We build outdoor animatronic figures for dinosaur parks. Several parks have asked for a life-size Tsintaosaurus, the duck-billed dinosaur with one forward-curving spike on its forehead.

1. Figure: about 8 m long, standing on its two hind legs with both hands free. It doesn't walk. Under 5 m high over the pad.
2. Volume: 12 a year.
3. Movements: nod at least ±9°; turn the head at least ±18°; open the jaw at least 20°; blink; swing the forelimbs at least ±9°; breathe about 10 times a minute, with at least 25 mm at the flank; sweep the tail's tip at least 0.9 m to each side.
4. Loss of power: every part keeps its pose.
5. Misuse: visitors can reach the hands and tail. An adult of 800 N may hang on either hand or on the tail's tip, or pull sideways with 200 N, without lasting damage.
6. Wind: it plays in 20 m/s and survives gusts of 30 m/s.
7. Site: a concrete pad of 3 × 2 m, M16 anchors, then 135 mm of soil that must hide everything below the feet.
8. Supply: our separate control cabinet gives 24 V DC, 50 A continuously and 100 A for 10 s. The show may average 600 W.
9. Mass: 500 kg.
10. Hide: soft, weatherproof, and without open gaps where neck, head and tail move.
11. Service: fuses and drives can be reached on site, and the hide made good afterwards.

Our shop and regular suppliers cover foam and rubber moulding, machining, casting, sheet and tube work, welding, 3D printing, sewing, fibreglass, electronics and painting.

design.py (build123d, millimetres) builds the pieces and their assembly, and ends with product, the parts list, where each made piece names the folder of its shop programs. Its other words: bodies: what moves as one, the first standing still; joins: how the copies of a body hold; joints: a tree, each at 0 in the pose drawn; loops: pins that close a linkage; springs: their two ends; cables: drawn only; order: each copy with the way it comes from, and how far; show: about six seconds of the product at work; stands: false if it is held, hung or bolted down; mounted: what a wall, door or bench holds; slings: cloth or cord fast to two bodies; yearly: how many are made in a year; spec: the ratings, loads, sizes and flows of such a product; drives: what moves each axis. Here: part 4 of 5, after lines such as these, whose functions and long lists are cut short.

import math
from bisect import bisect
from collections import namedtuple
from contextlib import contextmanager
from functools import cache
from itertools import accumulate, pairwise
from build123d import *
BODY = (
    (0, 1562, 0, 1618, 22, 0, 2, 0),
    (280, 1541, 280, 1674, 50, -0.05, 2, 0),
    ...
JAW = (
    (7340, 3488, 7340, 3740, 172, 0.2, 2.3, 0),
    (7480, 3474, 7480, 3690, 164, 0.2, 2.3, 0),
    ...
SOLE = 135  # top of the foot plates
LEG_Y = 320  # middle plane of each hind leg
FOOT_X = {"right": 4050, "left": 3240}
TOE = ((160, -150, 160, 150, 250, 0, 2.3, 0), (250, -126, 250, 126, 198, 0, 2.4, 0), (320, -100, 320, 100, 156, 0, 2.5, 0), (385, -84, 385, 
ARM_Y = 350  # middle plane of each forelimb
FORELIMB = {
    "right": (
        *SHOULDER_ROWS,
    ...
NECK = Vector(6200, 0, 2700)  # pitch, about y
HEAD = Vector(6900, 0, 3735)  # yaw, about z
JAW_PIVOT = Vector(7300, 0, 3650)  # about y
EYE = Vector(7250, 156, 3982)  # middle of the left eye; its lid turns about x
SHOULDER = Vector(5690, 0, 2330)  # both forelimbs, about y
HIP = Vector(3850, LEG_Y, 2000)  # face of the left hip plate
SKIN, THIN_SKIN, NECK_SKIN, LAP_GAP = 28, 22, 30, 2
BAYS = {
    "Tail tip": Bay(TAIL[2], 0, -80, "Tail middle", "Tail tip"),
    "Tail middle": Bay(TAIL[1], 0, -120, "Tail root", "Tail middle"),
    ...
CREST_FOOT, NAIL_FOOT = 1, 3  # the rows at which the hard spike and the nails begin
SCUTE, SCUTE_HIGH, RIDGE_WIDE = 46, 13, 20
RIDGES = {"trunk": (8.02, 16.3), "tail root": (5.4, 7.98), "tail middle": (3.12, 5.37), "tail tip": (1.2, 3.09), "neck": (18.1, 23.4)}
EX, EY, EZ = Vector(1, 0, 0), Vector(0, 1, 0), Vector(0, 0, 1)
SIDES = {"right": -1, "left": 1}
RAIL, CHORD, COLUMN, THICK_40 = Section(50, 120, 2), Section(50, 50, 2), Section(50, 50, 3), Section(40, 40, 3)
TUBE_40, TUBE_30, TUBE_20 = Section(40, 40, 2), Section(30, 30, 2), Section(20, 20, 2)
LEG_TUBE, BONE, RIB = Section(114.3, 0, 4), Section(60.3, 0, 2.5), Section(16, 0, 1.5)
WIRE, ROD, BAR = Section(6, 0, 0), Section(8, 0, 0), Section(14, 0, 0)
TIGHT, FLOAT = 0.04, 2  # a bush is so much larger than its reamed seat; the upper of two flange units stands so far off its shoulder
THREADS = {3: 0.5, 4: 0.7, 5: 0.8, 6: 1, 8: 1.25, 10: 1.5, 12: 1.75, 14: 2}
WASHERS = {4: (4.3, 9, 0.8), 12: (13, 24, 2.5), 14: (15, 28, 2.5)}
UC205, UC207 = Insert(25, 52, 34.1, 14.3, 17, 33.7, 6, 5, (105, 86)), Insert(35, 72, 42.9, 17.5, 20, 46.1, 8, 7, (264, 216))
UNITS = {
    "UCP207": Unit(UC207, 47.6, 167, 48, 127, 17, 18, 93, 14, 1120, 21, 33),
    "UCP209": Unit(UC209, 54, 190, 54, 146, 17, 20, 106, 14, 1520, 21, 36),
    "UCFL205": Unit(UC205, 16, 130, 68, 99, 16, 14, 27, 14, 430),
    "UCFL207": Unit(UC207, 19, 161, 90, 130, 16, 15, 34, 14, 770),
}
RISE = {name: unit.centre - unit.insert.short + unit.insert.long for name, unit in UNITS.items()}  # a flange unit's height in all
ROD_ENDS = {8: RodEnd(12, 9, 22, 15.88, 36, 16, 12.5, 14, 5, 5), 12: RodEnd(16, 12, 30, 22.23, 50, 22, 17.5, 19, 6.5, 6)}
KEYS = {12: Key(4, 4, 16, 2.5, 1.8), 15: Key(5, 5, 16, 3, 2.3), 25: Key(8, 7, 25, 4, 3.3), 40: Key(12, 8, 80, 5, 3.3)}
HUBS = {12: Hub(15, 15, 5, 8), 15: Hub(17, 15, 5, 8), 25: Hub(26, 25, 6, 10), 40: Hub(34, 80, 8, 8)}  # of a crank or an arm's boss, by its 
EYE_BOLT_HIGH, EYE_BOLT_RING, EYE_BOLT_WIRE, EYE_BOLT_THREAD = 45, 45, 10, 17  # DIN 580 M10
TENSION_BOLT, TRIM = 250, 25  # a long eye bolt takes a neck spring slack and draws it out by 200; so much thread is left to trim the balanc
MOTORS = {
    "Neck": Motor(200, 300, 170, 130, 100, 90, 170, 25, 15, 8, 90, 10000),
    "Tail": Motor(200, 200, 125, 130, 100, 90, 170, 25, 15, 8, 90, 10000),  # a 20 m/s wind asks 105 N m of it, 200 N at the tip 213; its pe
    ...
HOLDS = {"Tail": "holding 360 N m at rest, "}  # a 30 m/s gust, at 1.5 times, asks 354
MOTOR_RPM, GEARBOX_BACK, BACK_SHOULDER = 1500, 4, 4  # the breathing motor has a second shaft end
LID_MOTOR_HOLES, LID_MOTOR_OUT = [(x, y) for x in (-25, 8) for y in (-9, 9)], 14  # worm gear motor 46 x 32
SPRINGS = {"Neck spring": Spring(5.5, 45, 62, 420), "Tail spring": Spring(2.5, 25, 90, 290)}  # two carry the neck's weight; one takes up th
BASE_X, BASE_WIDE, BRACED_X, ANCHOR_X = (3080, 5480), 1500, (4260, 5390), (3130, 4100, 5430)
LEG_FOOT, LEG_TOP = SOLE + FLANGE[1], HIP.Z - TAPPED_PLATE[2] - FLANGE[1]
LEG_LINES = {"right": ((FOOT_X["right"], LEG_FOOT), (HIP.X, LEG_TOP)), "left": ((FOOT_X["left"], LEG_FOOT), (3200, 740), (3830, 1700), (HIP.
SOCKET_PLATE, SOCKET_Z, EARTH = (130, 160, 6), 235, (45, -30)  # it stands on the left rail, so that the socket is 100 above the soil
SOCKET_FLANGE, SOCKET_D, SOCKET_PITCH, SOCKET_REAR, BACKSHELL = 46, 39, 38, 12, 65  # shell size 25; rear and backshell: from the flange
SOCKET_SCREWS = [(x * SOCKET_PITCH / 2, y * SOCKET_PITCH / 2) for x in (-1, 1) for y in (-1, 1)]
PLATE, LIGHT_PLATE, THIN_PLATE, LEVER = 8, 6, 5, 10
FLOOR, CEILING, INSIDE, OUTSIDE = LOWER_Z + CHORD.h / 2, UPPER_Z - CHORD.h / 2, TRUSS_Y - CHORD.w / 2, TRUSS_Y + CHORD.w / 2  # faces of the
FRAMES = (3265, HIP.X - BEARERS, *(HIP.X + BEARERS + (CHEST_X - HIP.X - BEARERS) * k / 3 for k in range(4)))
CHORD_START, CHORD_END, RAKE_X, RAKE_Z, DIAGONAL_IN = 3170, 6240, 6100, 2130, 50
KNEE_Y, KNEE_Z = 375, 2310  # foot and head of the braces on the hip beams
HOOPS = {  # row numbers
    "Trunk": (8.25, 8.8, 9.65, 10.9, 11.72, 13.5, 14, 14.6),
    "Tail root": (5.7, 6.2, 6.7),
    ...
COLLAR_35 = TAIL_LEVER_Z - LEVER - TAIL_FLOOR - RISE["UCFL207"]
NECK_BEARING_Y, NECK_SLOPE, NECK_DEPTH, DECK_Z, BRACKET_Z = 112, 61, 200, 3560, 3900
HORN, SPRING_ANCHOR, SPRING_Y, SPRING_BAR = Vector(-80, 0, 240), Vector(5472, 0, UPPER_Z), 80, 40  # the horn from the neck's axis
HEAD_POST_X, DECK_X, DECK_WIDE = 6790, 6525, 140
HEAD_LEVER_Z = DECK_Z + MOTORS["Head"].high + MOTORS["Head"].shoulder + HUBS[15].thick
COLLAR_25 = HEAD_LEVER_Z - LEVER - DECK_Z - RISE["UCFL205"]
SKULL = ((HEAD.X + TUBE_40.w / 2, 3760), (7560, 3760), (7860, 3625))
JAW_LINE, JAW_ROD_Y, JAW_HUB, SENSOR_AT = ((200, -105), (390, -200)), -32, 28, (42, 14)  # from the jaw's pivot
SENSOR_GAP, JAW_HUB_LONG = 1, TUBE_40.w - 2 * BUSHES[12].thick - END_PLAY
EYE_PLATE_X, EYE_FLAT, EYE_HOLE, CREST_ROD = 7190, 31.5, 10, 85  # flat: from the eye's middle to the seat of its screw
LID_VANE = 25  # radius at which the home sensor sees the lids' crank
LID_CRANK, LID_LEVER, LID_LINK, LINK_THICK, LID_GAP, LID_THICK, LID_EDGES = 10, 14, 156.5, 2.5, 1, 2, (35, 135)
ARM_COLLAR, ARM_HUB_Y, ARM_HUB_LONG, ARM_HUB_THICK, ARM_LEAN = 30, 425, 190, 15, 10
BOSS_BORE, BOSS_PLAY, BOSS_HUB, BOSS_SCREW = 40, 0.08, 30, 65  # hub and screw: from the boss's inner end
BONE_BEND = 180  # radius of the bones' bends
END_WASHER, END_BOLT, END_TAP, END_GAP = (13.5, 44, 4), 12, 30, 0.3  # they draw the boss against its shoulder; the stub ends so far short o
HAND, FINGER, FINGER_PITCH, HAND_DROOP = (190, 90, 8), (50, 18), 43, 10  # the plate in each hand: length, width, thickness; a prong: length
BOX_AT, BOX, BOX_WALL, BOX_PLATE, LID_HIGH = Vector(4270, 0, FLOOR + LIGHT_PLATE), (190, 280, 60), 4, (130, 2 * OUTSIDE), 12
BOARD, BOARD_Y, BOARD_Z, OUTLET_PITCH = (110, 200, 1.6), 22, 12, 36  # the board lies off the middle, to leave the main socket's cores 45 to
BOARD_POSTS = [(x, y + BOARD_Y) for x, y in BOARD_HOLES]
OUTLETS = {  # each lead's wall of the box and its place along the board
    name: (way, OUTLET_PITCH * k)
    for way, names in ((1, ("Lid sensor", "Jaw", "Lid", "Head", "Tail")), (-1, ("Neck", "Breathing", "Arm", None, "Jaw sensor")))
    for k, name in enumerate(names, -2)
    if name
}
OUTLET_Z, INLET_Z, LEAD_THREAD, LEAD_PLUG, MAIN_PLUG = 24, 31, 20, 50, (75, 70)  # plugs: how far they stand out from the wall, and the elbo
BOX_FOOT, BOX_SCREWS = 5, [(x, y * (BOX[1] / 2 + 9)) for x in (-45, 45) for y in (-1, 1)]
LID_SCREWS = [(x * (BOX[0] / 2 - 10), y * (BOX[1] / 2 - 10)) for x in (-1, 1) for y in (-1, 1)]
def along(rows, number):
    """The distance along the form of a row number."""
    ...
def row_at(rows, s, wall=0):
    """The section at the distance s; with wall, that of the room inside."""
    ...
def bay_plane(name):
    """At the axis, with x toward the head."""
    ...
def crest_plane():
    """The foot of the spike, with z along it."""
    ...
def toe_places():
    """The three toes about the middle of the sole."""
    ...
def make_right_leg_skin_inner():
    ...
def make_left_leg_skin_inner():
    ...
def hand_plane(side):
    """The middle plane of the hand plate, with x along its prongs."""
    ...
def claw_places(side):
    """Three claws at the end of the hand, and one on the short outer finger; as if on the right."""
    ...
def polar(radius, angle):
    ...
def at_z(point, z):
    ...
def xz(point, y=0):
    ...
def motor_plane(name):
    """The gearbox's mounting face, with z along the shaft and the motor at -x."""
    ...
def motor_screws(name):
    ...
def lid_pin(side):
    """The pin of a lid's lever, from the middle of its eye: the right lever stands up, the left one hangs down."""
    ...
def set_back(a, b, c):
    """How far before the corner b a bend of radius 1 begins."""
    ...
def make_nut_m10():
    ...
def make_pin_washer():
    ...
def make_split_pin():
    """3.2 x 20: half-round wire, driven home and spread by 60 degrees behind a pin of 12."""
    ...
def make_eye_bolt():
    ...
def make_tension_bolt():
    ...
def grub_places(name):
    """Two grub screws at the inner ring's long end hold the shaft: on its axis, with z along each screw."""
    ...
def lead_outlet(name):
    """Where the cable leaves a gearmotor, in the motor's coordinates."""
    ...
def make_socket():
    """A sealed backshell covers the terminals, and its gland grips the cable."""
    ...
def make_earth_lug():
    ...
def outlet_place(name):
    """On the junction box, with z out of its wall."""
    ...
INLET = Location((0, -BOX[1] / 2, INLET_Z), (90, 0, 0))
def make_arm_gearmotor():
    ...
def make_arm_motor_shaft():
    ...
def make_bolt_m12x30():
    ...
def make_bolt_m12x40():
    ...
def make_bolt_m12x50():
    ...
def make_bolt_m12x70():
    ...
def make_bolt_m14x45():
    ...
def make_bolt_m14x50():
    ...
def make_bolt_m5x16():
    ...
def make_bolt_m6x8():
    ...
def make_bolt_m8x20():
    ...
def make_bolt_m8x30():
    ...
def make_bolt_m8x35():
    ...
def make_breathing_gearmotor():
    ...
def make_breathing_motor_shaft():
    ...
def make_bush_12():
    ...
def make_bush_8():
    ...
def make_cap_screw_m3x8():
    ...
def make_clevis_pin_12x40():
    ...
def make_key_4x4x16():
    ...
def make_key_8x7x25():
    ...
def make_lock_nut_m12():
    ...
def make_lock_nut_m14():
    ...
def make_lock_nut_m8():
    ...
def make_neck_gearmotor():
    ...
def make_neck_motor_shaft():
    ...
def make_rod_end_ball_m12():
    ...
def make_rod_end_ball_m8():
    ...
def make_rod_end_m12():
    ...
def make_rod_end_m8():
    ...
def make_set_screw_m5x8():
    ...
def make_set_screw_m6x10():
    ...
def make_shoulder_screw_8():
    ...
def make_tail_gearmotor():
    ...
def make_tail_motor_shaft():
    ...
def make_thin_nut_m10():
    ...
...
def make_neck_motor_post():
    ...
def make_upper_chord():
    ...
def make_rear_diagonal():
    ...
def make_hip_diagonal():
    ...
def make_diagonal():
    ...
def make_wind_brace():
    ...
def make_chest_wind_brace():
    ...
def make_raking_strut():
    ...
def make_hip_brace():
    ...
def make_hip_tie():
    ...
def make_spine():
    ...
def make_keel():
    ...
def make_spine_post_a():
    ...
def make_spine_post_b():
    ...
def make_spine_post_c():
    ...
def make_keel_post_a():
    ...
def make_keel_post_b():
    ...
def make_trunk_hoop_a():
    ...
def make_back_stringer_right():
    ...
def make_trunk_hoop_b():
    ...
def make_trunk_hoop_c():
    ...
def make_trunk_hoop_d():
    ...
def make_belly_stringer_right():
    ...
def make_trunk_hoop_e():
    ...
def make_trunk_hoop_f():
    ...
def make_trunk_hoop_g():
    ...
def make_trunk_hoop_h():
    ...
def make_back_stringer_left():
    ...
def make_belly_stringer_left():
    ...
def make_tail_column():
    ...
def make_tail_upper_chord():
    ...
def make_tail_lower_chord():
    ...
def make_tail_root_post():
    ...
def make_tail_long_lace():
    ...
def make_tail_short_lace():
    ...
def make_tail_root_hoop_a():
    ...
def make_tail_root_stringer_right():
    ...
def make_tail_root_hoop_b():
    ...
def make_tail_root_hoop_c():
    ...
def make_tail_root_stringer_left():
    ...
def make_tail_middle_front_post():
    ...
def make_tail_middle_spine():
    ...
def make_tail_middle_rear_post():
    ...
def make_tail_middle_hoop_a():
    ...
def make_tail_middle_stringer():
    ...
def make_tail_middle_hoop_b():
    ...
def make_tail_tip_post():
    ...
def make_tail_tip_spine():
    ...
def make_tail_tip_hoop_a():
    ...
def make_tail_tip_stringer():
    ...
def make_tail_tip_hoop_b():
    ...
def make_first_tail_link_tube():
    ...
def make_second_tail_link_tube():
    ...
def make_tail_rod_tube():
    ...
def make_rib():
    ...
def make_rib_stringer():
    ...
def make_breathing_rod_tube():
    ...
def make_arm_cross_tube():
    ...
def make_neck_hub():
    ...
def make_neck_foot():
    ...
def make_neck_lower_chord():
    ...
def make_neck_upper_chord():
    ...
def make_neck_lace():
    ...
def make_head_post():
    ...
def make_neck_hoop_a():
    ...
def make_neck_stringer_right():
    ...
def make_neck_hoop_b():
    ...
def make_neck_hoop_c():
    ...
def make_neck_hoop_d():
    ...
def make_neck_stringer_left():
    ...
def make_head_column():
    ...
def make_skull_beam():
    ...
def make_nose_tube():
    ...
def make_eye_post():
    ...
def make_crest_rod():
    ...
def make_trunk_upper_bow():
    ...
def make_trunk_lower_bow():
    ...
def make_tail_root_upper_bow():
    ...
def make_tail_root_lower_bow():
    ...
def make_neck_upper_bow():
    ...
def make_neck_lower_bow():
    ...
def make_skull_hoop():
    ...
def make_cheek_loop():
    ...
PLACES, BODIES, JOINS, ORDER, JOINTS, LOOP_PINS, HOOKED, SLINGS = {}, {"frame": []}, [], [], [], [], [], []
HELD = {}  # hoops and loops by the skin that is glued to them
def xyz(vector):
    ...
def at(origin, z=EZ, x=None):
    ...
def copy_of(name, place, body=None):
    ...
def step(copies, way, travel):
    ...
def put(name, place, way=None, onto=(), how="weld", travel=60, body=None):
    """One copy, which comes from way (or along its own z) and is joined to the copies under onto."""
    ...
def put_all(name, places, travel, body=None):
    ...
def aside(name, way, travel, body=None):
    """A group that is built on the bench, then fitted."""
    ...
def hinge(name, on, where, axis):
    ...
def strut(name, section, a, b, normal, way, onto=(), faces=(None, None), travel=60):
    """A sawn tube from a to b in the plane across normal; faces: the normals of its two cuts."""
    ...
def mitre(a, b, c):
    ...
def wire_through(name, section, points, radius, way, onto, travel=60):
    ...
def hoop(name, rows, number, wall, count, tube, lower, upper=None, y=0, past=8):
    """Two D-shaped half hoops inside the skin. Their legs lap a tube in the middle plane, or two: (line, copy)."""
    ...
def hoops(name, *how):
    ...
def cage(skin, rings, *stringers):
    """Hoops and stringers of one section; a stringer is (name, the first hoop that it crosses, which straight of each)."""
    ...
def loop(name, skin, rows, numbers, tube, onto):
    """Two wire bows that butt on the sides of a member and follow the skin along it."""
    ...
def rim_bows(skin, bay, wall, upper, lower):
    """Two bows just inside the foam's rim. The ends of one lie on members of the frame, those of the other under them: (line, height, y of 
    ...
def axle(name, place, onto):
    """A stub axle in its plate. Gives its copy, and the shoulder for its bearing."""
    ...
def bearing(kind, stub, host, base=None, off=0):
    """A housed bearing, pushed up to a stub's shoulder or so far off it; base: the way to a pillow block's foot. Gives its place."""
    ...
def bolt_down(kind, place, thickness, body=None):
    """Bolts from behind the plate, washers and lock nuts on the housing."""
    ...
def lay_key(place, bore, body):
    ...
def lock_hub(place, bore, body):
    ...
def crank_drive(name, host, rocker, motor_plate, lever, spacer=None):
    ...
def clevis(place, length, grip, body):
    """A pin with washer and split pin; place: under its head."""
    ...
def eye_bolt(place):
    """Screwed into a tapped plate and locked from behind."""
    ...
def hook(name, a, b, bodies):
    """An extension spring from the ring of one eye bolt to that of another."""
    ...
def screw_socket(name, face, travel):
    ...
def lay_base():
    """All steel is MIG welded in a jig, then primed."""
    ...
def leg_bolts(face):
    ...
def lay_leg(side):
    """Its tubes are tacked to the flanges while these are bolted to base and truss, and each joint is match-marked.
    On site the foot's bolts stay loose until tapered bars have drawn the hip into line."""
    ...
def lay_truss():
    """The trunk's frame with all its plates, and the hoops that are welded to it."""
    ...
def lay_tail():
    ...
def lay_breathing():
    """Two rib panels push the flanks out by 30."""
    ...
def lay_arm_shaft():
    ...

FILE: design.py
def lay_neck():
    up, half = xz(tuple(polar(1, NECK_SLOPE))), NECK_BEARING_Y - UC207.short - COLLAR_35 - LEVER
    back, foot = up.cross(EY), NECK + up * (COLUMN.w + TUBE_40.w) / 2
    with aside("neck", EZ, 150, "neck"):
        hub = strut("Neck hub", COLUMN, NECK - EY * half, NECK + EY * half, up, EZ)
        shoe = strut("Neck foot", TUBE_40, *(foot + back * way * (NECK_DEPTH + TUBE_40.w + 10) / 2 for way in (-1, 1)), EY, up, [hub])
        feet = [foot + up * TUBE_40.w / 2 + back * way * NECK_DEPTH / 2 for way in (-1, 1)]
        heads = [p + up * ((DECK_Z - LIGHT_PLATE - p.Z) / up.Z) for p in feet]
        chords = [strut(name, TUBE_40, a, b, EY, up, [shoe], (None, EZ)) for name, a, b in zip(("Neck lower chord", "Neck upper chord"), feet, heads)]
        clear = NECK_DEPTH - TUBE_40.w
        for k in range(4):
            a = feet[k % 2] + back * (-1) ** k * TUBE_40.w / 2 + up * (30 + k * clear)
            strut("Neck lace", TUBE_20, a, a + back * (-1) ** k * clear + up * (clear - 40), EY, EY, chords, (back, back))
        cheeks, stubs = [], []
        for way in (-1, 1):
            cheeks.append(put("Neck cheek", at(NECK + EY * (way * TUBE_40.w / 2 + THIN_PLATE * (way > 0)), -EY, EX), EY * way, [hub, shoe]))
            cap = put("Large stub plate", at(NECK + EY * way * half, EY * way, up), onto=[hub])
            stubs.append(axle("Large stub", at(NECK + EY * way * (half + LEVER), EY * way), cap))
        yoke = at(NECK + HORN - spring_line() * LEVER / 2, -spring_line(), EY)
        put("Spring yoke", yoke * Pos(0, 0, -LEVER), EY, cheeks, travel=140)
        deck = put("Neck deck", Pos(at_z(HEAD, DECK_Z - LIGHT_PLATE)), EZ, chords)
        post = strut("Head post", TUBE_40, Vector(HEAD_POST_X, 0, DECK_Z), Vector(HEAD_POST_X, 0, BRACKET_Z), EY, EZ, [deck])
        put("Head bracket", Pos(at_z(HEAD, BRACKET_Z)), EZ, [post])
        lines = [([(p.X, p.Z) for p in pair], chord) for pair, chord in zip(zip(feet, heads), chords)]
        cage("Neck", hoops("Neck", NECK_SKIN, 7, TUBE_40, *lines), ("Neck stringer", 0, 3))
        rim_bows("Neck", "Head", NECK_SKIN, *[([(x, DECK_Z - LIGHT_PLATE / 2) for x in (DECK_X, HEAD.X)], LIGHT_PLATE, DECK_WIDE / 4, [deck])] * 2)
        for way in (-1, 1):
            eye_bolt(yoke * Pos(way * SPRING_Y, 0, 0) * Rot(0, 0, 90))
        places = [bearing("UCP207", stub, "frame", -EZ) for stub in stubs]
    for place in places:
        bolt_down("UCP207", place, PLATE)
    hinge("neck", "frame", NECK, -EY)
    crank_drive("Neck", "frame", "neck", PLATE, THIN_PLATE, "Fork spacer")
    for side, way in SIDES.items():  # the nut behind the anchor draws the spring out, and the thin one locks it
        hole = ANCHOR * Pos(way * SPRING_Y, 0, 0) * Rot(0, 0, 90)
        with aside(f"{side} tension bolt", spring_line(), TENSION_BOLT):
            put("Tension bolt", hole * Pos(0, 0, TRIM))
            put("Thin nut M10", hole, -spring_line(), travel=TENSION_BOLT)
        hook("Neck spring", (hole * Pos(0, 0, TRIM + RING_RISE)).position, (yoke * Pos(way * SPRING_Y, 0, RING_RISE)).position, ("frame", "neck"))
        put("Nut M10", hole * Pos(0, 0, -LEVER) * Rot(180, 0, 0), travel=TENSION_BOLT - TRIM - LEVER + 2)


def lay_jaw():
    inside = TUBE_40.w / 2 - SENSOR.position.Y
    put("Jaw sensor", SENSOR, travel=30)  # it sees the jaw plate over the last 5 degrees of shutting
    put("Sensor nut", SENSOR * Pos(0, 0, inside) * Rot(180, 0, 0), travel=20)
    put("Sensor nut", SENSOR * Pos(0, 0, inside + THIN_PLATE), travel=30)
    with aside("jaw", -EZ, 50, "jaw"):
        start = at(JAW_PIVOT + EY * JAW_HUB_LONG / 2, -EY, EX)
        hub = put("Jaw hub", start)
        blade = put("Jaw plate", at(JAW_PIVOT + EY * THIN_PLATE / 2, -EY, EX), onto=[hub], travel=30)
        loop("Jaw loop", "Jaw", JAW, (1, 3.3), THIN_PLATE, blade)
        for place in (start * Rot(180, 0, 0), start * Pos(0, 0, JAW_HUB_LONG)):
            put("Bush 12", place, onto=[hub], how="press", travel=15)
    clevis(at(JAW_PIVOT - EY * (TUBE_40.w / 2 + THIN_PLATE + 0.3), -EY, EX), 60, TUBE_40.w + 2 * THIN_PLATE + 0.3, "head")
    hinge("jaw", "head", JAW_PIVOT, EY)
    crank_drive("Jaw", "head", "jaw", LIGHT_PLATE, THIN_PLATE, "Jaw spacer")


def lay_eyes():
    face, middle = Vector(EYE_PLATE_X, 0, EYE.Z), Vector(EYE.X, 0, EYE.Z)
    shaft = at(face, EX, -EY)
    step([copy_of("Lid gearmotor", LID_MOTOR), copy_of("Lid motor shaft", shaft, "lid crank")], -EX, 20)
    put_all("Button screw M3x8", [LID_MOTOR * Pos(*p, THIN_PLATE) for p in LID_MOTOR_HOLES], 10)
    put("Lid sensor", LID_SENSOR, travel=15)
    put("Sensor nut", at(face + EZ * LID_VANE, -EX, EY), travel=45)
    put("Lid crank", shaft * Pos(0, 0, LID_MOTOR_OUT - LIGHT_PLATE), travel=10, body="lid crank")
    put("Set screw M3x6", shaft * Pos(2.5 + 6, 0, LID_MOTOR_OUT - LIGHT_PLATE / 2) * Rot(0, 90, 0), travel=8, body="lid crank")
    hinge("lid crank", "head", face, EX)
    crank_pin = face + EX * LID_MOTOR_OUT + EY * LID_CRANK
    for k, (side, way) in enumerate(SIDES.items()):
        eye, body, link = middle + EY * way * EYE.Y, f"{side} lid", f"{side} lid link"
        seat = at(face + EX * THIN_PLATE + EY * way * EYE.Y, EX)
        put("Washer M4", seat, travel=5)
        put("Lid sleeve", seat * Pos(0, 0, WASHERS[4][2]), travel=5)
        with aside(body, EX, 25, body):
            lid = put(f"{side.capitalize()} eyelid", Pos(eye))
            put("Lid insert", at(eye + lid_pin(side) + EX * LID_LEVER_X, -EX), onto=[lid], how="glue", travel=8)
        put("Washer M4", at(eye - EX * EYE_FLAT, -EX), -EZ, travel=15)
        put("Eye", at(eye, EX), -EZ, travel=45)
        put("Eye screw", seat * Pos(0, 0, -THIN_PLATE) * Rot(180, 0, 0), travel=38)
        start, pin = crank_pin + EX * (0.3 + k * (LINK_THICK + 0.2)), eye + lid_pin(side) + EX * LID_LEVER_X
        put("Lid link", at(start, EX, Vector(0, pin.Y - start.Y, pin.Z - start.Z)), -EZ * way, travel=20, body=link)
        put("Shoulder screw 4", at(pin, -EX), travel=15, body=body)
        hinge(body, "head", eye, -EX * way)
        hinge(link, "lid crank", start, EX)
        LOOP_PINS.append({"between": [link, body], "at": xyz(Vector(start.X + LINK_THICK / 2, pin.Y, pin.Z)), "axis": xyz(EX)})
    put("Shoulder screw 4", at(crank_pin, EX), travel=15, body="lid crank")


def lay_head():
    top, (root, brow, bill) = BRACKET_Z - RISE["UCFL205"] - FLOAT - COLLAR_25, map(xz, SKULL)
    roof = root.Z + TUBE_40.h / 2
    with aside("head", EX, 120, "head"):
        lever = put("Head lever", Pos(at_z(HEAD, HEAD_LEVER_Z - LEVER)))
        column = strut("Head column", TUBE_40, at_z(HEAD, HEAD_LEVER_Z), at_z(HEAD, top - LEVER), EY, EZ, [lever])
        cap = put("Small stub plate", Pos(at_z(HEAD, top - LEVER)), EZ, [column])
        stubs = [axle("Small stub", at(at_z(HEAD, z), way, EY), onto) for z, way, onto in ((HEAD_LEVER_Z - LEVER, -EZ, lever), (top, EZ, cap))]
        beam = strut("Skull beam", TUBE_40, root, brow, EY, EX, [column], (None, mitre(root, brow, bill)))
        nose = strut("Nose tube", TUBE_40, brow, bill, EY, EX, [beam], (mitre(root, brow, bill), None))
        for way in (-1, 1):
            put("Jaw hanger", at(JAW_PIVOT + EY * (way * TUBE_40.w / 2 + THIN_PLATE * (way > 0)), -EY, EX), EY * way, [beam])
        put("Jaw motor plate", at(motor_plane("Jaw").origin, -EY, EX), EZ, [beam])
        put("Eye plate", at((EYE_PLATE_X, 0, EYE.Z), EX, EY), EZ, [beam])
        x, crest = EYE.X + (ROD.w + TUBE_20.w) / 2, crest_plane()
        post = strut("Eye post", TUBE_20, Vector(x, 0, roof), Vector(x, 0, EYE.Z + 50), EY, EZ, [beam])
        knee = crest.origin + crest.z_dir * ((EYE.Z + 35 - crest.origin.Z) / crest.z_dir.Z)
        HELD["crest"] = wire_through("Crest rod", ROD, [Vector(x + TUBE_20.w / 2, 0, knee.Z), knee, crest.origin + crest.z_dir * CREST_ROD], 20, EX, [post], 20)
        cage("Head", [hoop("Skull hoop", BODY, HOOPS["Skull"][0], SKIN, 7, TUBE_40, (SKULL, beam))])
        loop("Cheek loop", "Head", BODY, (25, 27.5), TUBE_40.w, beam)
        loop("Bill loop", "Head", BODY, (29, 32), TUBE_40.w, nose)
        lay_jaw()
        lay_eyes()
        places = [bearing("UCFL205", stub, "neck", off=off) for stub, off in zip(stubs, (0, FLOAT))]
    for place in places:
        bolt_down("UCFL205", place, LIGHT_PLATE, "neck")
    hinge("head", "neck", HEAD, EZ)
    crank_drive("Head", "neck", "head", LIGHT_PLATE, LEVER)


def lay_junction_box():
    """It is wired on the bench."""
    with aside("junction box", EZ, 10):
        put("Junction box", JUNCTION)
        put("Fuse board", JUNCTION * Pos(0, BOARD_Y, BOARD_Z), travel=60)
        put_all("Cap screw M3x8", [JUNCTION * Pos(*p, BOARD_Z + BOARD[2]) for p in BOARD_POSTS], 60)
        screw_socket("Main socket", JUNCTION * INLET, 15)
        for name in OUTLETS:
            put("Lead socket", JUNCTION * outlet_place(name), travel=12)
        put("Junction box lid", JUNCTION * Pos(0, 0, BOX[2] + LID_HIGH) * Rot(180, 0, 0), EZ, travel=30)
        put_all("Cap screw M4x20", [JUNCTION * Pos(*p, BOX[2] + LID_HIGH) for p in LID_SCREWS], 24)
    put_all("Cap screw M4x10", [JUNCTION * Pos(*p, BOX_FOOT) for p in BOX_SCREWS], 14)
    for name in OUTLETS:
        put("Lead plug", JUNCTION * outlet_place(name), travel=15)


def lay_arm(side):
    way, rows, title = SIDES[side], FORELIMB[side], side.capitalize()
    seat = at(SHOULDER + EY * way * (ARM_HUB_Y - BOSS_HUB), EY * way, -ARM_DOWN)
    beside = SHOULDER + EY * way * (ARM_HUB_Y + ARM_HUB_THICK + BONE.w / 2)
    middles = [Vector((r[0] + r[2]) / 2, way * ARM_Y, (r[1] + r[3]) / 2) for r in (row_at(rows, along(rows, number)) for number in (4.8, 6.3, 8.4))]
    flip, hand = lambda v: Vector(v.X, -way * v.Y, v.Z), hand_plane(side)
    wrist = [flip(hand.origin - hand.x_dir * (HAND[0] + back)) for back in (160, 0)]
    points = [beside + ARM_DOWN * 65, beside + ARM_DOWN * 250, *(Vector(round(p.X), p.Y, round(p.Z)) for p in middles), *wrist]
    lay_key(seat, BOSS_BORE, "arms")
    with aside(f"{side} arm", EY * way, 100, "arms"):
        boss = put("Arm boss", seat)
        hub = put("Arm hub", seat * Pos(0, 0, BOSS_HUB), -EY * way, [boss])
        bone = wire_through(f"{title} arm bone", BONE, points, BONE_BEND, EY * way, [hub])
        line = [(p.X, p.Z) for p in points]
        cage(f"{side} arm", [hoop(f"{title} arm hoop {letter}", rows, number, THIN_SKIN + 2, 4, BONE, (line, bone), y=way * ARM_Y) for letter, number in zip("ABC", HOOPS["arm"])])
        palm = put("Hand plate", at(flip(hand.origin), hand.z_dir, hand.x_dir) * Pos(0, 0, -HAND[2] / 2), hand.x_dir, [bone])
        inner = limb_skin(side, "arm", "inner", [palm], 160)
    face = seat * Pos(0, 0, HUBS[BOSS_BORE].thick)
    put("End washer", face, travel=10, body="arms")
    put(f"Bolt M{END_BOLT}x30", face * Pos(0, 0, END_WASHER[2]), travel=35, body="arms")
    lock_hub(seat, BOSS_BORE, "arms")
    outer = limb_skin(side, "arm", "outer", [inner, palm], 250, "arms")
    for plane, onto in zip(map(Plane, claw_places(side)), ([inner, palm], [outer, inner, palm], [outer, palm], [outer])):
        put("Claw", at(flip(plane.origin), flip(plane.z_dir), flip(plane.x_dir)), hand.x_dir if palm in onto else None, onto, "glue", body="arms")


def limb_skin(side, limb, half, onto, travel, body=None):
    toward = "left" if (side == "left") == (half == "outer") else "right"
    return put(f"{side.capitalize()} {limb} skin {half}", Location(), EY * SIDES[toward], [*HELD[f"{side} {limb}", toward], *onto], "glue", travel, body)

def lay_skin():
    """Contact adhesive on the hoops, along the seams and under the sleeves' laps. To reach a drive, a seam is slit and glued again."""
    bodies = {name: "frame" if name == "Trunk" else name.lower() for name in ("Neck", "Trunk", "Tail root", "Tail middle", "Tail tip", "Head", "Jaw")}
    for name, body in bodies.items():
        halves = []
        for side, way in SIDES.items():
            halves.append(put(f"{name} skin {side}", Location(), EY * way, [*HELD[name, side], *halves], "glue", 600 if name == "Trunk" else 400, body))
            if (name, side) == ("Jaw", "right"):
                halves.append(put("Tongue", Location(), EY, halves, "glue", 150, body))
        if name == "Head":
            put("Crest", Location(crest_plane()) * Rot(0, 0, -45), onto=[HELD["crest"], *halves], how="glue", travel=100, body=body)
    for name, bay in BAYS.items():
        halves = []
        for side, way in SIDES.items():
            skins = [f"{skin} skin {side}-1" for skin in (bay.near, bay.far)]
            halves.append(put(f"{name} sleeve {side}", Location(bay_plane(name)), EY * way, [*skins, *halves], "glue", 400, bodies[bay.far]))
            SLINGS.append([halves[-1], bodies[bay.near], bodies[bay.far]])
    for name in map(str.capitalize, RIDGES):
        under = [f"{name} {part} {side}-1" for part in ("skin", "sleeve")[: 1 + name.startswith("Tail")] for side in SIDES]
        put(f"{name} ridge", Location(Plane.XZ.offset(-RIDGE_WIDE / 2)), EZ, under, "glue", 40, bodies[name])


def lay_foot(side, inner):
    outer = limb_skin(side, "leg", "outer", [inner, f"Trunk skin {side}-1"], 350)
    sole = Pos(FOOT_X[side], SIDES[side] * LEG_Y, SOLE)
    toes = put("Toes", sole, EX, [outer, inner], "glue", 200)
    for place in toe_places():
        put("Hoof nail", sole * place * Pos(TOE[NAIL_FOOT][0], 0, 0) * Rot(0, 90, 0), onto=[toes], how="glue", travel=30)


SOCKET = at((FOOT_X["left"], (BASE_WIDE - RAIL.w - SOCKET_PLATE[2]) / 2, SOCKET_Z), EY, -EX)
JUNCTION = Pos(BOX_AT) * Rot(0, 0, 180)  # its main socket faces the hatch
EARTH_BOLT = SOCKET * Pos(*EARTH, 0) * Rot(0, 180, 0) * Rot(0, 0, -90)
ANCHOR = at(SPRING_ANCHOR + spring_line() * LEVER / 2, spring_line(), EY)
RING_RISE = EYE_BOLT_HIGH - EYE_BOLT_RING / 2
ARM_DOWN = xz(tuple(polar(1, ARM_LEAN - 90)))
SENSOR = at(JAW_PIVOT + xz(SENSOR_AT, THIN_PLATE / 2 + SENSOR_GAP), EY, EX)
LID_MOTOR = at((EYE_PLATE_X, 0, EYE.Z), EX, EZ)
LID_SENSOR = at((EYE_PLATE_X + LID_MOTOR_OUT - LIGHT_PLATE - SENSOR_GAP, 0, EYE.Z + LID_VANE), -EX, EY)

lay_base()
for hind in SIDES:
    lay_leg(hind)
INNER_LEGS = {hind: limb_skin(hind, "leg", "inner", [], 230) for hind in SIDES}
with aside("body", EZ, 1500):
    lay_truss()
    lay_tail()
    lay_breathing()
    lay_arm_shaft()
    lay_neck()
    lay_head()
    lay_junction_box()
    lay_skin()
    for fore in SIDES:
        lay_arm(fore)
for hind in SIDES:
    leg_bolts(Pos(HIP.X, SIDES[hind] * LEG_Y, LEG_TOP) * Rot(180, 0, 0))
    lay_foot(hind, INNER_LEGS[hind])
put("Main plug", JUNCTION * INLET, travel=18)
put("Trunk skin hatch", Location(), EY, ["Trunk skin left-1"], "glue", 80)  # a plug in the still part of the flank, glued in like the seams and slit out to reach the fuses

# ---------------------------------------------------------------- what each piece is
STANDARDS = {"Bolt": "ISO4017", "Nut": "ISO4032", "Lock nut": "ISO7040", "Thin nut": "ISO4035", "Washer": "ISO7089", "Cap screw": "ISO4762", "Button screw": "ISO7380", "Set screw": "ISO4026", "Threaded rod": "ROD"}
OLIVE, DARK_OLIVE, HORN_GREY = "#6b6335 paint", "#3d3a28 paint", "#5f5a48 paint"


def thread(d, start, end, male=False, pitch=None):
    return {"male": male, "d": d, "pitch": pitch or THREADS[d], "from": xyz(start), "to": xyz(end)}


def bought(name, material, finish, grams, *threads):
    return {"bought": name, "material": material, "finish": finish, "grams": grams, **({"threads": list(threads)} if threads else {})}


LID_MOTOR_NAME, BOX_NAME = "small DC worm gear motor 24 V 5 W, 30 rpm, 0.5 N m, self-locking, 6 mm D shaft", "die-cast junction box 190 x 280 x 72 with outside feet, IP66, entries 9 x M20 and one for a flange socket"
MAIN_POLES, LEAD_POLES = "shell size 25, 19 poles of 23 A, keyed, IP67", "3 poles of 25 A, keyed, IP68"
MAIN_RING, LEAD_RING = (40, (0, 0, 9), (0, 0, 22)), (LEAD_THREAD, (0, 0, 5), (0, 0, 15))
BOUGHT = {
    "Lid gearmotor": bought(LID_MOTOR_NAME, "zinc alloy", "zinc alloy", 147, *(thread(3, p, (*p, -5)) for p in LID_MOTOR_HOLES)),
    "Lid motor shaft": bought(LID_MOTOR_NAME, "steel", "steel", 8.6),
    "Bush 8": bought("flanged sintered bush 8 x 12 x 8, flange 16 x 2, outside s7", "sintered bronze SINT-A50, oil-soaked", "bronze, brass-coloured", 4.5),
    "Bush 12": bought("flanged sintered bush 12 x 18 x 12, flange 24 x 3, outside s7", "sintered bronze SINT-A50, oil-soaked", "bronze, brass-coloured", 15),
    "Clevis pin 12x40": bought("clevis pin ISO2341 B 12 x 40, 3.2 mm cross hole, zinc-plated", "free-cutting steel", "zinc steel", 45),
    "Clevis pin 12x60": bought("clevis pin ISO2341 B 12 x 60, 3.2 mm cross hole, zinc-plated", "free-cutting steel", "zinc steel", 62),
    "End washer": bought("extra large washer ISO7094 12, 13.5 x 44 x 4, zinc-plated", "mild steel", "zinc steel", 43),
    "Pin washer": bought("shim washer DIN988 12 x 18 x 1, zinc-plated", "mild steel", "zinc steel", 1.1),
    "Split pin": bought("split pin ISO1234 3.2 x 20, legs spread tight on a 12 mm pin", "mild steel", "zinc steel", 1.4) | {"set": True},
    "Shoulder screw 4": bought("shoulder screw 4 x 6, M3, stainless A2", "stainless steel 303", "stainless steel", 1.7, thread(3, (0, 0, 0), (0, 0, -7), True)),
    "Shoulder screw 8": bought("shoulder screw 8 x 10, M6, ISO 7379, 12.9", "alloy steel 12.9", "blackened steel", 11, thread(6, (0, 0, 0), (0, 0, -11), True)),
    "Eye bolt": bought("eye bolt DIN580 M10, 230 kg, steel C15E, zinc-plated", "forged steel C15E", "zinc steel", 93, thread(10, (0, 0, 0), (0, 0, -EYE_BOLT_THREAD), True)),
    "Tension bolt": bought("long eye bolt M10 x 250, threaded all along, zinc-plated", "forged steel C15E", "zinc steel", 205, thread(10, (0, 0, 0), (0, 0, -TENSION_BOLT), True)),
    "Eye": bought("acrylic eyeball 64 mm with an M4 brass insert", "acrylic", "#2a1c0c plastic", 160, thread(4, (0, 0, -EYE_FLAT), (0, 0, EYE_HOLE - EYE_FLAT))),
    "Eye screw": {"bought": "ISO4762 M4x35", "material": "stainless steel A2", "finish": "stainless steel"},
    **dict.fromkeys(("Jaw sensor", "Lid sensor"), bought("inductive proximity sensor M8 x 1, 24 V, PNP, 2 mm, IP67", "brass", "nickel", 14, thread(8, (0, 0, 0), (0, 0, 40), True, 1))),
    "Lid insert": {"bought": "INSERT M3x6"},  # glued, since resin does not melt
    "Sensor nut": {"bought": "ISO4035 M8x1"},
    "Socket": bought(f"circular flange socket with sealed backshell and cable gland, {MAIN_POLES}", "aluminium", "nickel", 150),
    "Main socket": bought(f"circular flange socket, {MAIN_POLES}", "aluminium", "nickel", 75, thread(*MAIN_RING, True, 1.5)),
    "Main plug": bought(f"circular cable plug with elbow backshell and cable gland, {MAIN_POLES}", "aluminium", "nickel", 190, thread(*MAIN_RING, False, 1.5)),
    "Lead socket": bought(f"circular panel socket M20 x 1.5, {LEAD_POLES}", "PA66", "black plastic", 14, thread(LEAD_THREAD, (0, 0, 0), (0, 0, -8), True, 1.5), thread(*LEAD_RING, True, 1.5)),
    "Lead plug": bought(f"circular cable plug with locking ring and cable gland, {LEAD_POLES}", "PA66", "black plastic", 22, thread(*LEAD_RING, False, 1.5)),
    "Earth lug": bought("tubular cable lug, 2.5 mm2, for an M6 bolt", "copper, tinned", "tin", 2),
    "Junction box": bought(
        BOX_NAME,
        "aluminium A380",
        "light grey paint",
        1150,
        *(thread(3, (*p, BOARD_Z), (*p, BOARD_Z - 9)) for p in BOARD_POSTS),
        *(thread(4, (*p, BOX[2]), (*p, BOX[2] - 12)) for p in LID_SCREWS),
        *(thread(LEAD_THREAD, *((outlet_place(name) * Pos(0, 0, z)).position for z in (0, -BOX_WALL)), pitch=1.5) for name in OUTLETS),
        *(thread(3, *((INLET * Pos(*p, z)).position for z in (0, -BOX_WALL))) for p in SOCKET_SCREWS),
    ),
    "Junction box lid": bought("gasketed lid for the die-cast junction box 190 x 280", "aluminium A380", "light grey paint", 660),
}
for kind, unit in UNITS.items():
    title = f"{kind} {'pillow block' if unit.body else 'oval flanged'} ball bearing unit with two M{unit.insert.grub} grub screws, shaft {unit.insert.bore}"
    grubs = [thread(unit.insert.grub, *((place * Pos(0, 0, d / 2)).position for d in (unit.insert.rim, unit.insert.bore))) for place in grub_places(kind)]
    BOUGHT[f"{kind} housing"] = bought(title, "cast iron", "green paint", unit.grams)
    BOUGHT[f"{kind} outer ring"] = bought(title, "bearing steel 100Cr6 with rubber seals", "bright steel", unit.insert.grams[0])
    BOUGHT[f"{kind} inner ring"] = bought(title, "bearing steel 100Cr6", "bright steel", unit.insert.grams[1], *grubs)
    BOUGHT[f"{kind} grub screw"] = bought(title, "alloy steel 45H", "blackened steel", unit.insert.grub**3 / 230, thread(unit.insert.grub, (0, 0, 0), (0, 0, 1 - unit.insert.grub), True))
for size, load, grams in ((8, 10, (32.7, 10.3)), (12, 19, (81, 26))):
    title, end = f"female rod end M{size}, right-hand, bore {size}, {load} kN", ROD_ENDS[size]
    BOUGHT[f"Rod end M{size}"] = bought(title, "zinc steel", "zinc steel", grams[0], thread(size, (0, 0, -end.reach), (0, 0, end.tapped - end.reach)))
    BOUGHT[f"Rod end ball M{size}"] = bought(title, "bearing steel", "chrome", grams[1])
for seat_ in KEYS.values():
    BOUGHT[f"Key {seat_.wide}x{seat_.high}x{seat_.long}"] = bought(f"square-ended parallel key DIN6885 B {seat_.wide} x {seat_.high} x {seat_.long}, steel C45", "steel C45", "steel", round(math.prod(seat_[:3]) * 0.00785, 1))
for kind, motor in MOTORS.items():
    title = f"DC worm gear motor 24 V {motor.watts} W, {motor.ratio}:1, {motor.torque} N m, {HOLDS.get(kind, '')}self-locking, IP54, {'double ' * (kind == 'Breathing')}shaft {motor.shaft} mm"
    tapped = [thread(motor.screw, (*p, z), (*p, z + way * 2.5 * motor.screw)) for p in motor_screws(kind) for z, way in ((0, -1), (-motor.high, 1))]
    BOUGHT[f"{kind} gearmotor"] = bought(title, "aluminium A380", "blue paint", 0.92 * motor.grams, *tapped)
    BOUGHT[f"{kind} motor shaft"] = bought(title, "steel C45", "steel", 0.08 * motor.grams)

# These carry the wind, a motor's torque, an adult who hangs on a hand or the tail, or a pull of 200 N to the side
LOADED = ("Leg flange", "Right leg tube", "Left ankle tube", "Left shin tube", "Left thigh tube", "Neck motor post", "Tapped plate", "Chest post", "Arm bearing plate", "Arm stub", "Arm lever", "Arm boss", "Arm hub", "Hand plate", "Middle lever lug", "Tail middle spine", "Tail middle front post", "Tail tip post", "Tail tip spine")


def entry(name):
    kind, _, size = name.rpartition(" ")
    if name in BOUGHT:
        return BOUGHT[name]
    if kind in STANDARDS:
        return {"bought": f"{STANDARDS[kind]} {size}", "finish": "zinc steel"}
    if " skin " in name or name in ("Toes", "Tongue") or size == "ridge":
        material, finish = "foam", "#8f4a48 paint" if name == "Tongue" else DARK_OLIVE if size == "ridge" else OLIVE
    elif " sleeve " in name:
        material, finish = "fabric", OLIVE
    elif name in ("Crest", "Hoof nail", "Claw"):
        material, finish = "PETG" if name == "Hoof nail" else "ASA", HORN_GREY
    elif size == "eyelid":
        material, finish = "resin", OLIVE
    elif name in SPRINGS:
        material, finish = "spring steel", "black paint"
    elif name == "Lid sleeve":
        material, finish = "brass C360", "brass"
    elif name == "Fuse board":
        material, finish = "FR4", "green"
    else:
        material = "structural steel S355" if name in LOADED or size in ("crank", "spacer", "bone") else "mild steel S235"
        finish = "zinc steel" if size in ("crank", "spacer", "link") else "grey paint"
    return {"folder": name.lower().replace(" ", "_"), "material": material, "finish": finish}


# ---------------------------------------------------------------- the harness
# The cables are tied to the frame every 300 and at each side of a slack bow; the ties are left out
# One rail: 24 V DC from the 1500 VA toroidal transformer and rectifier in the control box, a cabinet of its own that is left out. It
# gives 50 A for good and 100 A for 10 s; the motors draw 41 A at their ratings and 84 A with all at their peak. The emergency stop drops the
# contactor of that rail. Each motor has a low-side driver there, on the return core, good for 30 A and with a soft start, and turns one
# way only; the worm gears hold the pose, so there are no brakes, encoders or fans. Jaw and eyelids run on to their home sensors, and are
# switched off if these don't answer within two turns. Sockets and main cable, 16 x 2.5 mm2 on contacts of 23 A: four cores +24 V, each
# behind a 20 A breaker in the control box (10 A each at the ratings, 21 A at the peak), seven returns, 0 V, two sensor signals, a spare, and earth, which ends
# on a bolt of its own on the base. Each lead plugs into the junction box. On the fuse board each motor has a fuse and a flyback diode:
#   neck       11 A, 22 A peak, fuse 15 A, driver 1, 2 x 2.5 mm2      tail       11 A, 22 A peak, fuse 15 A, driver 2, 2 x 2.5 mm2
#   arms       11 A, 22 A peak, fuse 15 A, driver 3, 2 x 2.5 mm2      head       3.3 A, 7 A peak, fuse 5 A, driver 4, 2 x 0.75 mm2
#   jaw        2.2 A, 5 A peak, fuse 3 A, driver 5, 2 x 0.75 mm2      breathing  2.2 A, 5 A peak, fuse 3 A, driver 6, 2 x 0.75 mm2
#   eyelids    0.4 A, 1 A peak, fuse 0.5 A, driver 7, 2 x 0.5 mm2     jaw sensor and lid sensor 10 mA, fuse 0.5 A, home inputs 1 and 2, 3 x 0.25 mm2
ROOF_RUN, FLOOR_RUN, BEAM_RUN, LANE = CEILING + CHORD.h + 2, FLOOR - 5, SKULL[0][1] + TUBE_40.h / 2 + 5, 7
RISER = FRAMES[2] + TUBE_30.w / 2 + 5


def cable(d, *runs, finish="black rubber"):
    """Each run is a body and the corners to which the cable is tied on it; from one run to the next it hangs in a slack bow."""
    through = []
    for body, *corners in runs:
        corners = [Vector(p) for p in corners]
        spans = [(b - a).length * (0.98 if k in (0, len(corners) - 2) else 0.48) for k, (a, b) in enumerate(pairwise(corners))]
        points = [(corners[0], corners[1] - corners[0])]
        for k, (a, b, c) in enumerate(zip(corners, corners[1:], corners[2:])):
            back = min(spans[k], spans[k + 1], 3.4 * d * set_back(a, b, c) + d * (set_back(a, b, c) < 0.6))
            points += [(b - (b - a).normalized() * back, b - a), (b + (c - b).normalized() * back, c - b)]
        through += [[body, xyz(p), xyz(way.normalized())] for p, way in [*points, (corners[-1], corners[-1] - corners[-2])]]
    return {"d": d, "finish": finish, "through": through}


def from_box(name, reach):
    """From a lead's plug to a corner so far from the middle of the box."""
    return [(JUNCTION * outlet_place(name) * Pos(0, 0, z)).position for z in (LEAD_PLUG, reach - BOX[0] / 2)]


def in_box(name):
    """From a terminal of the board to the back of its socket."""
    place = JUNCTION * outlet_place(name)
    return cable(5, ["frame", *((place * Pos(0, 0, z)).position for z in (BOARD[0] / 2 - BOX[0] / 2 - 2, -8))])


def into_motor(name, lead):
    return [motor_plane(name).from_local_coords(lead_outlet(name) - EX * x) for x in (lead, 0)]


def up_the_neck(y, *trunk):
    """The runs over the trunk's cross members and along the neck's upper chord."""
    on_chord = lambda run: NECK + xz(tuple(polar(run, NECK_SLOPE) + polar(NECK_DEPTH / 2, NECK_SLOPE + 90)), y)
    return ["frame", *trunk, (RAKE_X, y, ROOF_RUN), (RAKE_X - 45, y, ROOF_RUN + 65)], ["neck", on_chord(120) - EX * 45, on_chord(120), on_chord(700)]


def into_head(lane, trunk, *skull):
    """Up the left side of the neck, beside the deck and the head post, then along the skull's beam."""
    y, beside = 33 + lane * LANE, DECK_WIDE / 2 + 5 + lane * LANE
    frame, neck = up_the_neck(y, *trunk(y))
    neck += [(HEAD_POST_X - 50, beside, DECK_Z - 70), (HEAD_POST_X - 50, beside, DECK_Z + 40), (HEAD_POST_X - 10, y - 8, 3690), (HEAD_POST_X, y - 8, 3750), (HEAD_POST_X + 30 - lane * 5, y + 25, BEAM_RUN)]
    return frame, neck, ["head", (HEAD.X + 80 + lane * 4, y + 35, BEAM_RUN), (HEAD.X + 130 + lane * 3, y - 6, BEAM_RUN), *skull]


def harness():
    rear, chest, near = BOX_AT.X - RISER, FRAMES[4] + TUBE_30.w / 2 + 5, BOX[0] / 2 + LEAD_PLUG + 35
    rise = lambda name: lambda y: [*from_box(name, rear), (RISER, y, KNEE_Z), (RISER, y, ROOF_RUN)]
    along_chord = lambda name, y, x: [*from_box(name, near), (FRAMES[3] + 30, y, FLOOR_RUN + 5), (x, y, FLOOR_RUN)]
    gland, lug_end, tags = (p.position for p in (SOCKET * Pos(0, 0, SOCKET_PLATE[2] - BACKSHELL), EARTH_BOLT * Pos(26.5, 0, 3.35), LID_MOTOR * Pos(-69, 0, -12.5)))
    jaw_tip, lid_tip = ((place * Pos(0, 0, 45)).position for place in (SENSOR, LID_SENSOR))
    plug, inlet, terminal = ((JUNCTION * INLET * Pos(*p)).position for p in ((MAIN_PLUG[1], 0, MAIN_PLUG[0]), (0, 0, -SOCKET_REAR), (0, -10, (BOARD[1] - BOX[1]) / 2 - BOARD_Y - 2)))
    drip, earth, leg = gland - EY * 70, gland - EX * 11, [xz(p, LEG_Y) for p in LEG_LINES["left"][1:]]
    head, arm = up_the_neck(-33, *rise("Head")(-33)), into_motor("Arm", 26)
    across = lambda y: [*from_box("Jaw sensor", near), at_z(from_box("Jaw sensor", near)[1], CEILING - 20), (BOX_AT.X + near, y, CEILING - 20), (BOX_AT.X + near, y, ROOF_RUN)]
    return [
        cable(19, ["frame", gland, drip, at_z(drip, 50), (gland.X, LEG_Y, 50), (gland.X, LEG_Y, LEG_FOOT + 50), *leg, at_z(leg[-1], plug.Z), (RISER - 50, plug.Y + 20, plug.Z), plug - EX * 60, plug]),
        cable(16, ["frame", inlet, terminal]),
        *map(in_box, OUTLETS),
        cable(4, ["frame", lug_end, lug_end - EZ * 25, lug_end - EZ * 25 - EY * 85, earth - EY * 30 - EX * 20, earth - EY * 16, earth], finish="green rubber"),
        cable(7.5, ["frame", *from_box("Tail", 340), (3850, -125, FLOOR + 15), (3790, into_motor("Tail", 0)[0].Y, FLOOR + 15), at_z(into_motor("Tail", 30)[0], FLOOR + 15), *into_motor("Tail", 30)]),
        cable(7.5, ["frame", *along_chord("Arm", 5 - INSIDE, arm[0].X), (arm[0].X, 5 - INSIDE, SHOULDER.Z), arm[0] + EY * 55 - EZ * 80, arm[0] + EY * 55, *arm]),
        cable(7.5, ["frame", *along_chord("Neck", INSIDE - 14, chest), (chest, INSIDE - 14, into_motor("Neck", 0)[0].Z), *into_motor("Neck", 120)]),
        cable(6, ["frame", *from_box("Breathing", 215), at_z(from_box("Breathing", 215)[1], into_motor("Breathing", 50)[0].Z), *into_motor("Breathing", 50)]),
        cable(5.5, head[0], [*head[1], (6560, -130, 3480), into_motor("Head", 18)[0] - EZ * 45, *into_motor("Head", 18)]),
        cable(5, *into_head(0, rise("Lid"), at_z(tags, BEAM_RUN), tags)),
        cable(6, *into_head(1, rise("Jaw"), (7390, 34, BEAM_RUN), (7390, 34, into_motor("Jaw", 30)[0].Z), *into_motor("Jaw", 30))),
        cable(5, *into_head(2, across, (7250, 41, BEAM_RUN), jaw_tip + EY * 35 - EX * 70, jaw_tip + EY * 35, jaw_tip)),
        cable(5, *into_head(3, rise("Lid sensor"), (lid_tip.X - 50, 48, BEAM_RUN), lid_tip - EX * 50 + EY * 10 - EZ * 60, lid_tip - EX * 50, lid_tip)),
    ]


def motor_drive(kind):
    motor = MOTORS[kind]
    return {"joint": f"{kind.lower()} crank", "by": [f"{kind} gearmotor-1", f"{kind} motor shaft-1"], "rated": motor.torque, "peak": 2 * motor.torque, "speed": 6 * MOTOR_RPM / motor.ratio}


if __name__ == "__main__":
    base_side_piece = make_base_side()
    base_end_piece = make_base_end()
    base_cap_piece = make_base_cap()
    base_bearer_piece = make_base_bearer()
    tapped_plate_piece = make_tapped_plate()
    anchor_tab_piece = make_anchor_tab()
    anchor_gusset_piece = make_anchor_gusset()
    base_brace_piece = make_base_brace()
    base_half_brace_piece = make_base_half_brace()
    socket_plate_piece = make_socket_plate()
    socket_piece = make_socket()
    cap_screw_m3x8_piece = make_cap_screw_m3x8()
    earth_lug_piece = make_earth_lug()
    bolt_m6x8_piece = make_bolt_m6x8()
    leg_flange_piece = make_leg_flange()
    right_leg_tube_piece = make_right_leg_tube()
    right_leg_hoop_a_piece = make_right_leg_hoop_a()
    right_leg_hoop_b_piece = make_right_leg_hoop_b()
    right_leg_hoop_c_piece = make_right_leg_hoop_c()
    washer_m12_piece = make_washer_m12()
    bolt_m12x30_piece = make_bolt_m12x30()
    left_ankle_tube_piece = make_left_ankle_tube()
    left_shin_tube_piece = make_left_shin_tube()
    left_thigh_tube_piece = make_left_thigh_tube()
    left_leg_hoop_a_piece = make_left_leg_hoop_a()
    left_leg_hoop_b_piece = make_left_leg_hoop_b()
    left_leg_hoop_c_piece = make_left_leg_hoop_c()
    right_leg_skin_inner_piece = make_right_leg_skin_inner()
    left_leg_skin_inner_piece = make_left_leg_skin_inner()
    hip_beam_piece = make_hip_beam()
    lower_chord_piece = make_lower_chord()
    cross_member_piece = make_cross_member()
    post_piece = make_post()
    chest_post_piece = make_chest_post()
    upper_chord_piece = make_upper_chord()
    rear_diagonal_piece = make_rear_diagonal()
    hip_diagonal_piece = make_hip_diagonal()
    diagonal_piece = make_diagonal()
    raking_strut_piece = make_raking_strut()
    hip_brace_piece = make_hip_brace()
    bearing_shelf_piece = make_bearing_shelf()
    arm_bearing_plate_piece = make_arm_bearing_plate()
    hip_tie_piece = make_hip_tie()
    wind_brace_piece = make_wind_brace()
    chest_wind_brace_piece = make_chest_wind_brace()
    tail_bearing_plate_piece = make_tail_bearing_plate()
    tail_motor_plate_piece = make_tail_motor_plate()
    spring_tab_piece = make_spring_tab()
    box_plate_piece = make_box_plate()
    neck_motor_plate_piece = make_neck_motor_plate()
    neck_motor_post_piece = make_neck_motor_post()
    arm_motor_plate_piece = make_arm_motor_plate()
    breathing_motor_plate_piece = make_breathing_motor_plate()
    spring_anchor_piece = make_spring_anchor()
    spine_piece = make_spine()
    keel_piece = make_keel()
    spine_post_a_piece = make_spine_post_a()
    spine_post_b_piece = make_spine_post_b()
    rib_bracket_piece = make_rib_bracket()
    spine_post_c_piece = make_spine_post_c()
    keel_post_a_piece = make_keel_post_a()
    keel_post_b_piece = make_keel_post_b()
    trunk_hoop_a_piece = make_trunk_hoop_a()
    back_stringer_right_piece = make_back_stringer_right()
    trunk_hoop_b_piece = make_trunk_hoop_b()
    trunk_hoop_c_piece = make_trunk_hoop_c()
    trunk_hoop_d_piece = make_trunk_hoop_d()
    belly_stringer_right_piece = make_belly_stringer_right()
    trunk_hoop_e_piece = make_trunk_hoop_e()
    trunk_hoop_f_piece = make_trunk_hoop_f()
    trunk_hoop_g_piece = make_trunk_hoop_g()
    trunk_hoop_h_piece = make_trunk_hoop_h()
    back_stringer_left_piece = make_back_stringer_left()
    belly_stringer_left_piece = make_belly_stringer_left()
    trunk_upper_bow_piece = make_trunk_upper_bow()
    trunk_lower_bow_piece = make_trunk_lower_bow()
    tail_lever_piece = make_tail_lever()
    tail_column_piece = make_tail_column()
    large_stub_plate_piece = make_large_stub_plate()
    large_stub_piece = make_large_stub()
    tail_upper_chord_piece = make_tail_upper_chord()
    tail_lower_chord_piece = make_tail_lower_chord()
    tail_root_post_piece = make_tail_root_post()
    tail_long_lace_piece = make_tail_long_lace()
    tail_short_lace_piece = make_tail_short_lace()
    anchor_lug_piece = make_anchor_lug()
    fork_lug_piece = make_fork_lug()
    tail_root_hoop_a_piece = make_tail_root_hoop_a()
    tail_root_stringer_right_piece = make_tail_root_stringer_right()
    tail_root_hoop_b_piece = make_tail_root_hoop_b()
    tail_root_hoop_c_piece = make_tail_root_hoop_c()
    tail_root_stringer_left_piece = make_tail_root_stringer_left()
    tail_root_upper_bow_piece = make_tail_root_upper_bow()
    tail_root_lower_bow_piece = make_tail_root_lower_bow()
    eye_bolt_piece = make_eye_bolt()
    thin_nut_m10_piece = make_thin_nut_m10()
    ucfl207_housing_piece = make_ucfl207_housing()
    ucfl207_outer_ring_piece = make_ucfl207_outer_ring()
    ucfl207_inner_ring_piece = make_ucfl207_inner_ring()
    ucfl207_grub_screw_piece = make_ucfl207_grub_screw()
    bolt_m14x45_piece = make_bolt_m14x45()
    washer_m14_piece = make_washer_m14()
    lock_nut_m14_piece = make_lock_nut_m14()
    tail_middle_front_post_piece = make_tail_middle_front_post()
    tail_middle_spine_piece = make_tail_middle_spine()
    tail_middle_rear_post_piece = make_tail_middle_rear_post()
    hinge_lug_piece = make_hinge_lug()
    middle_lever_lug_piece = make_middle_lever_lug()
    tail_middle_hoop_a_piece = make_tail_middle_hoop_a()
    tail_middle_stringer_piece = make_tail_middle_stringer()
    tail_middle_hoop_b_piece = make_tail_middle_hoop_b()
    bush_12_piece = make_bush_12()
    clevis_pin_12x40_piece = make_clevis_pin_12x40()
    pin_washer_piece = make_pin_washer()
    split_pin_piece = make_split_pin()
    tail_tip_post_piece = make_tail_tip_post()
    tail_tip_spine_piece = make_tail_tip_spine()
    tip_lever_lug_piece = make_tip_lever_lug()
    tail_tip_hoop_a_piece = make_tail_tip_hoop_a()
    tail_tip_stringer_piece = make_tail_tip_stringer()
    tail_tip_hoop_b_piece = make_tail_tip_hoop_b()
    large_spacer_piece = make_large_spacer()
    threaded_rod_m12x960_piece = make_threaded_rod_m12x960()
    first_tail_link_tube_piece = make_first_tail_link_tube()
    thin_nut_m12_piece = make_thin_nut_m12()
    rod_end_m12_piece = make_rod_end_m12()
    rod_end_ball_m12_piece = make_rod_end_ball_m12()
    bolt_m12x50_piece = make_bolt_m12x50()
    lock_nut_m12_piece = make_lock_nut_m12()
    threaded_rod_m12x844_piece = make_threaded_rod_m12x844()
    second_tail_link_tube_piece = make_second_tail_link_tube()
    tail_gearmotor_piece = make_tail_gearmotor()
    tail_motor_shaft_piece = make_tail_motor_shaft()
    bolt_m8x20_piece = make_bolt_m8x20()

    key_8x7x25_piece = make_key_8x7x25()
    tail_crank_piece = make_tail_crank()
    set_screw_m6x10_piece = make_set_screw_m6x10()
    threaded_rod_m12x368_piece = make_threaded_rod_m12x368()
    tail_rod_tube_piece = make_tail_rod_tube()
    bolt_m12x40_piece = make_bolt_m12x40()
    tail_spring_piece = make_tail_spring()
    bush_8_piece = make_bush_8()
    rib_bar_piece = make_rib_bar()
    rib_piece = make_rib()
    rib_stringer_piece = make_rib_stringer()
    rib_lug_piece = make_rib_lug()
    shoulder_screw_8_piece = make_shoulder_screw_8()
    breathing_gearmotor_piece = make_breathing_gearmotor()
    breathing_motor_shaft_piece = make_breathing_motor_shaft()
    bolt_m5x16_piece = make_bolt_m5x16()
    key_4x4x16_piece = make_key_4x4x16()
    breathing_crank_piece = make_breathing_crank()
    set_screw_m5x8_piece = make_set_screw_m5x8()
    small_spacer_piece = make_small_spacer()
    threaded_rod_m8x438_piece = make_threaded_rod_m8x438()
    breathing_rod_tube_piece = make_breathing_rod_tube()
    thin_nut_m8_piece = make_thin_nut_m8()
    rod_end_m8_piece = make_rod_end_m8()
    rod_end_ball_m8_piece = make_rod_end_ball_m8()
    bolt_m8x30_piece = make_bolt_m8x30()
    bolt_m8x35_piece = make_bolt_m8x35()
    lock_nut_m8_piece = make_lock_nut_m8()
    arm_cross_tube_piece = make_arm_cross_tube()
    arm_lever_piece = make_arm_lever()
    arm_stub_plate_piece = make_arm_stub_plate()
    arm_stub_piece = make_arm_stub()
    ucp209_housing_piece = make_ucp209_housing()
    ucp209_outer_ring_piece = make_ucp209_outer_ring()
    ucp209_inner_ring_piece = make_ucp209_inner_ring()
    ucp209_grub_screw_piece = make_ucp209_grub_screw()
    ucp207_housing_piece = make_ucp207_housing()
    ucp207_outer_ring_piece = make_ucp207_outer_ring()
    ucp207_inner_ring_piece = make_ucp207_inner_ring()
    ucp207_grub_screw_piece = make_ucp207_grub_screw()
    bolt_m14x50_piece = make_bolt_m14x50()
    arm_gearmotor_piece = make_arm_gearmotor()
    arm_motor_shaft_piece = make_arm_motor_shaft()
    arm_crank_piece = make_arm_crank()
    threaded_rod_m12x268_piece = make_threaded_rod_m12x268()
    neck_hub_piece = make_neck_hub()
    neck_foot_piece = make_neck_foot()
    neck_lower_chord_piece = make_neck_lower_chord()
    neck_upper_chord_piece = make_neck_upper_chord()
    neck_lace_piece = make_neck_lace()
    neck_cheek_piece = make_neck_cheek()
    spring_yoke_piece = make_spring_yoke()
    neck_deck_piece = make_neck_deck()
    head_post_piece = make_head_post()
    head_bracket_piece = make_head_bracket()
    neck_hoop_a_piece = make_neck_hoop_a()
    neck_stringer_right_piece = make_neck_stringer_right()
    neck_hoop_b_piece = make_neck_hoop_b()
    neck_hoop_c_piece = make_neck_hoop_c()
    neck_hoop_d_piece = make_neck_hoop_d()
    neck_stringer_left_piece = make_neck_stringer_left()
    neck_upper_bow_piece = make_neck_upper_bow()
    neck_lower_bow_piece = make_neck_lower_bow()
    neck_gearmotor_piece = make_neck_gearmotor()
    neck_motor_shaft_piece = make_neck_motor_shaft()
    neck_crank_piece = make_neck_crank()
    threaded_rod_m12x298_piece = make_threaded_rod_m12x298()
    fork_spacer_piece = make_fork_spacer()
    bolt_m12x70_piece = make_bolt_m12x70()
    tension_bolt_piece = make_tension_bolt()
    neck_spring_piece = make_neck_spring()
    nut_m10_piece = make_nut_m10()
    head_lever_piece = make_head_lever()
    head_column_piece = make_head_column()
    small_stub_plate_piece = make_small_stub_plate()
    small_stub_piece = make_small_stub()
    skull_beam_piece = make_skull_beam()
    nose_tube_piece = make_nose_tube()
    jaw_hanger_piece = make_jaw_hanger()
    jaw_motor_plate_piece = make_jaw_motor_plate()
    eye_plate_piece = make_eye_plate()
    eye_post_piece = make_eye_post()
    crest_rod_piece = make_crest_rod()
    skull_hoop_piece = make_skull_hoop()
    cheek_loop_piece = make_cheek_loop()
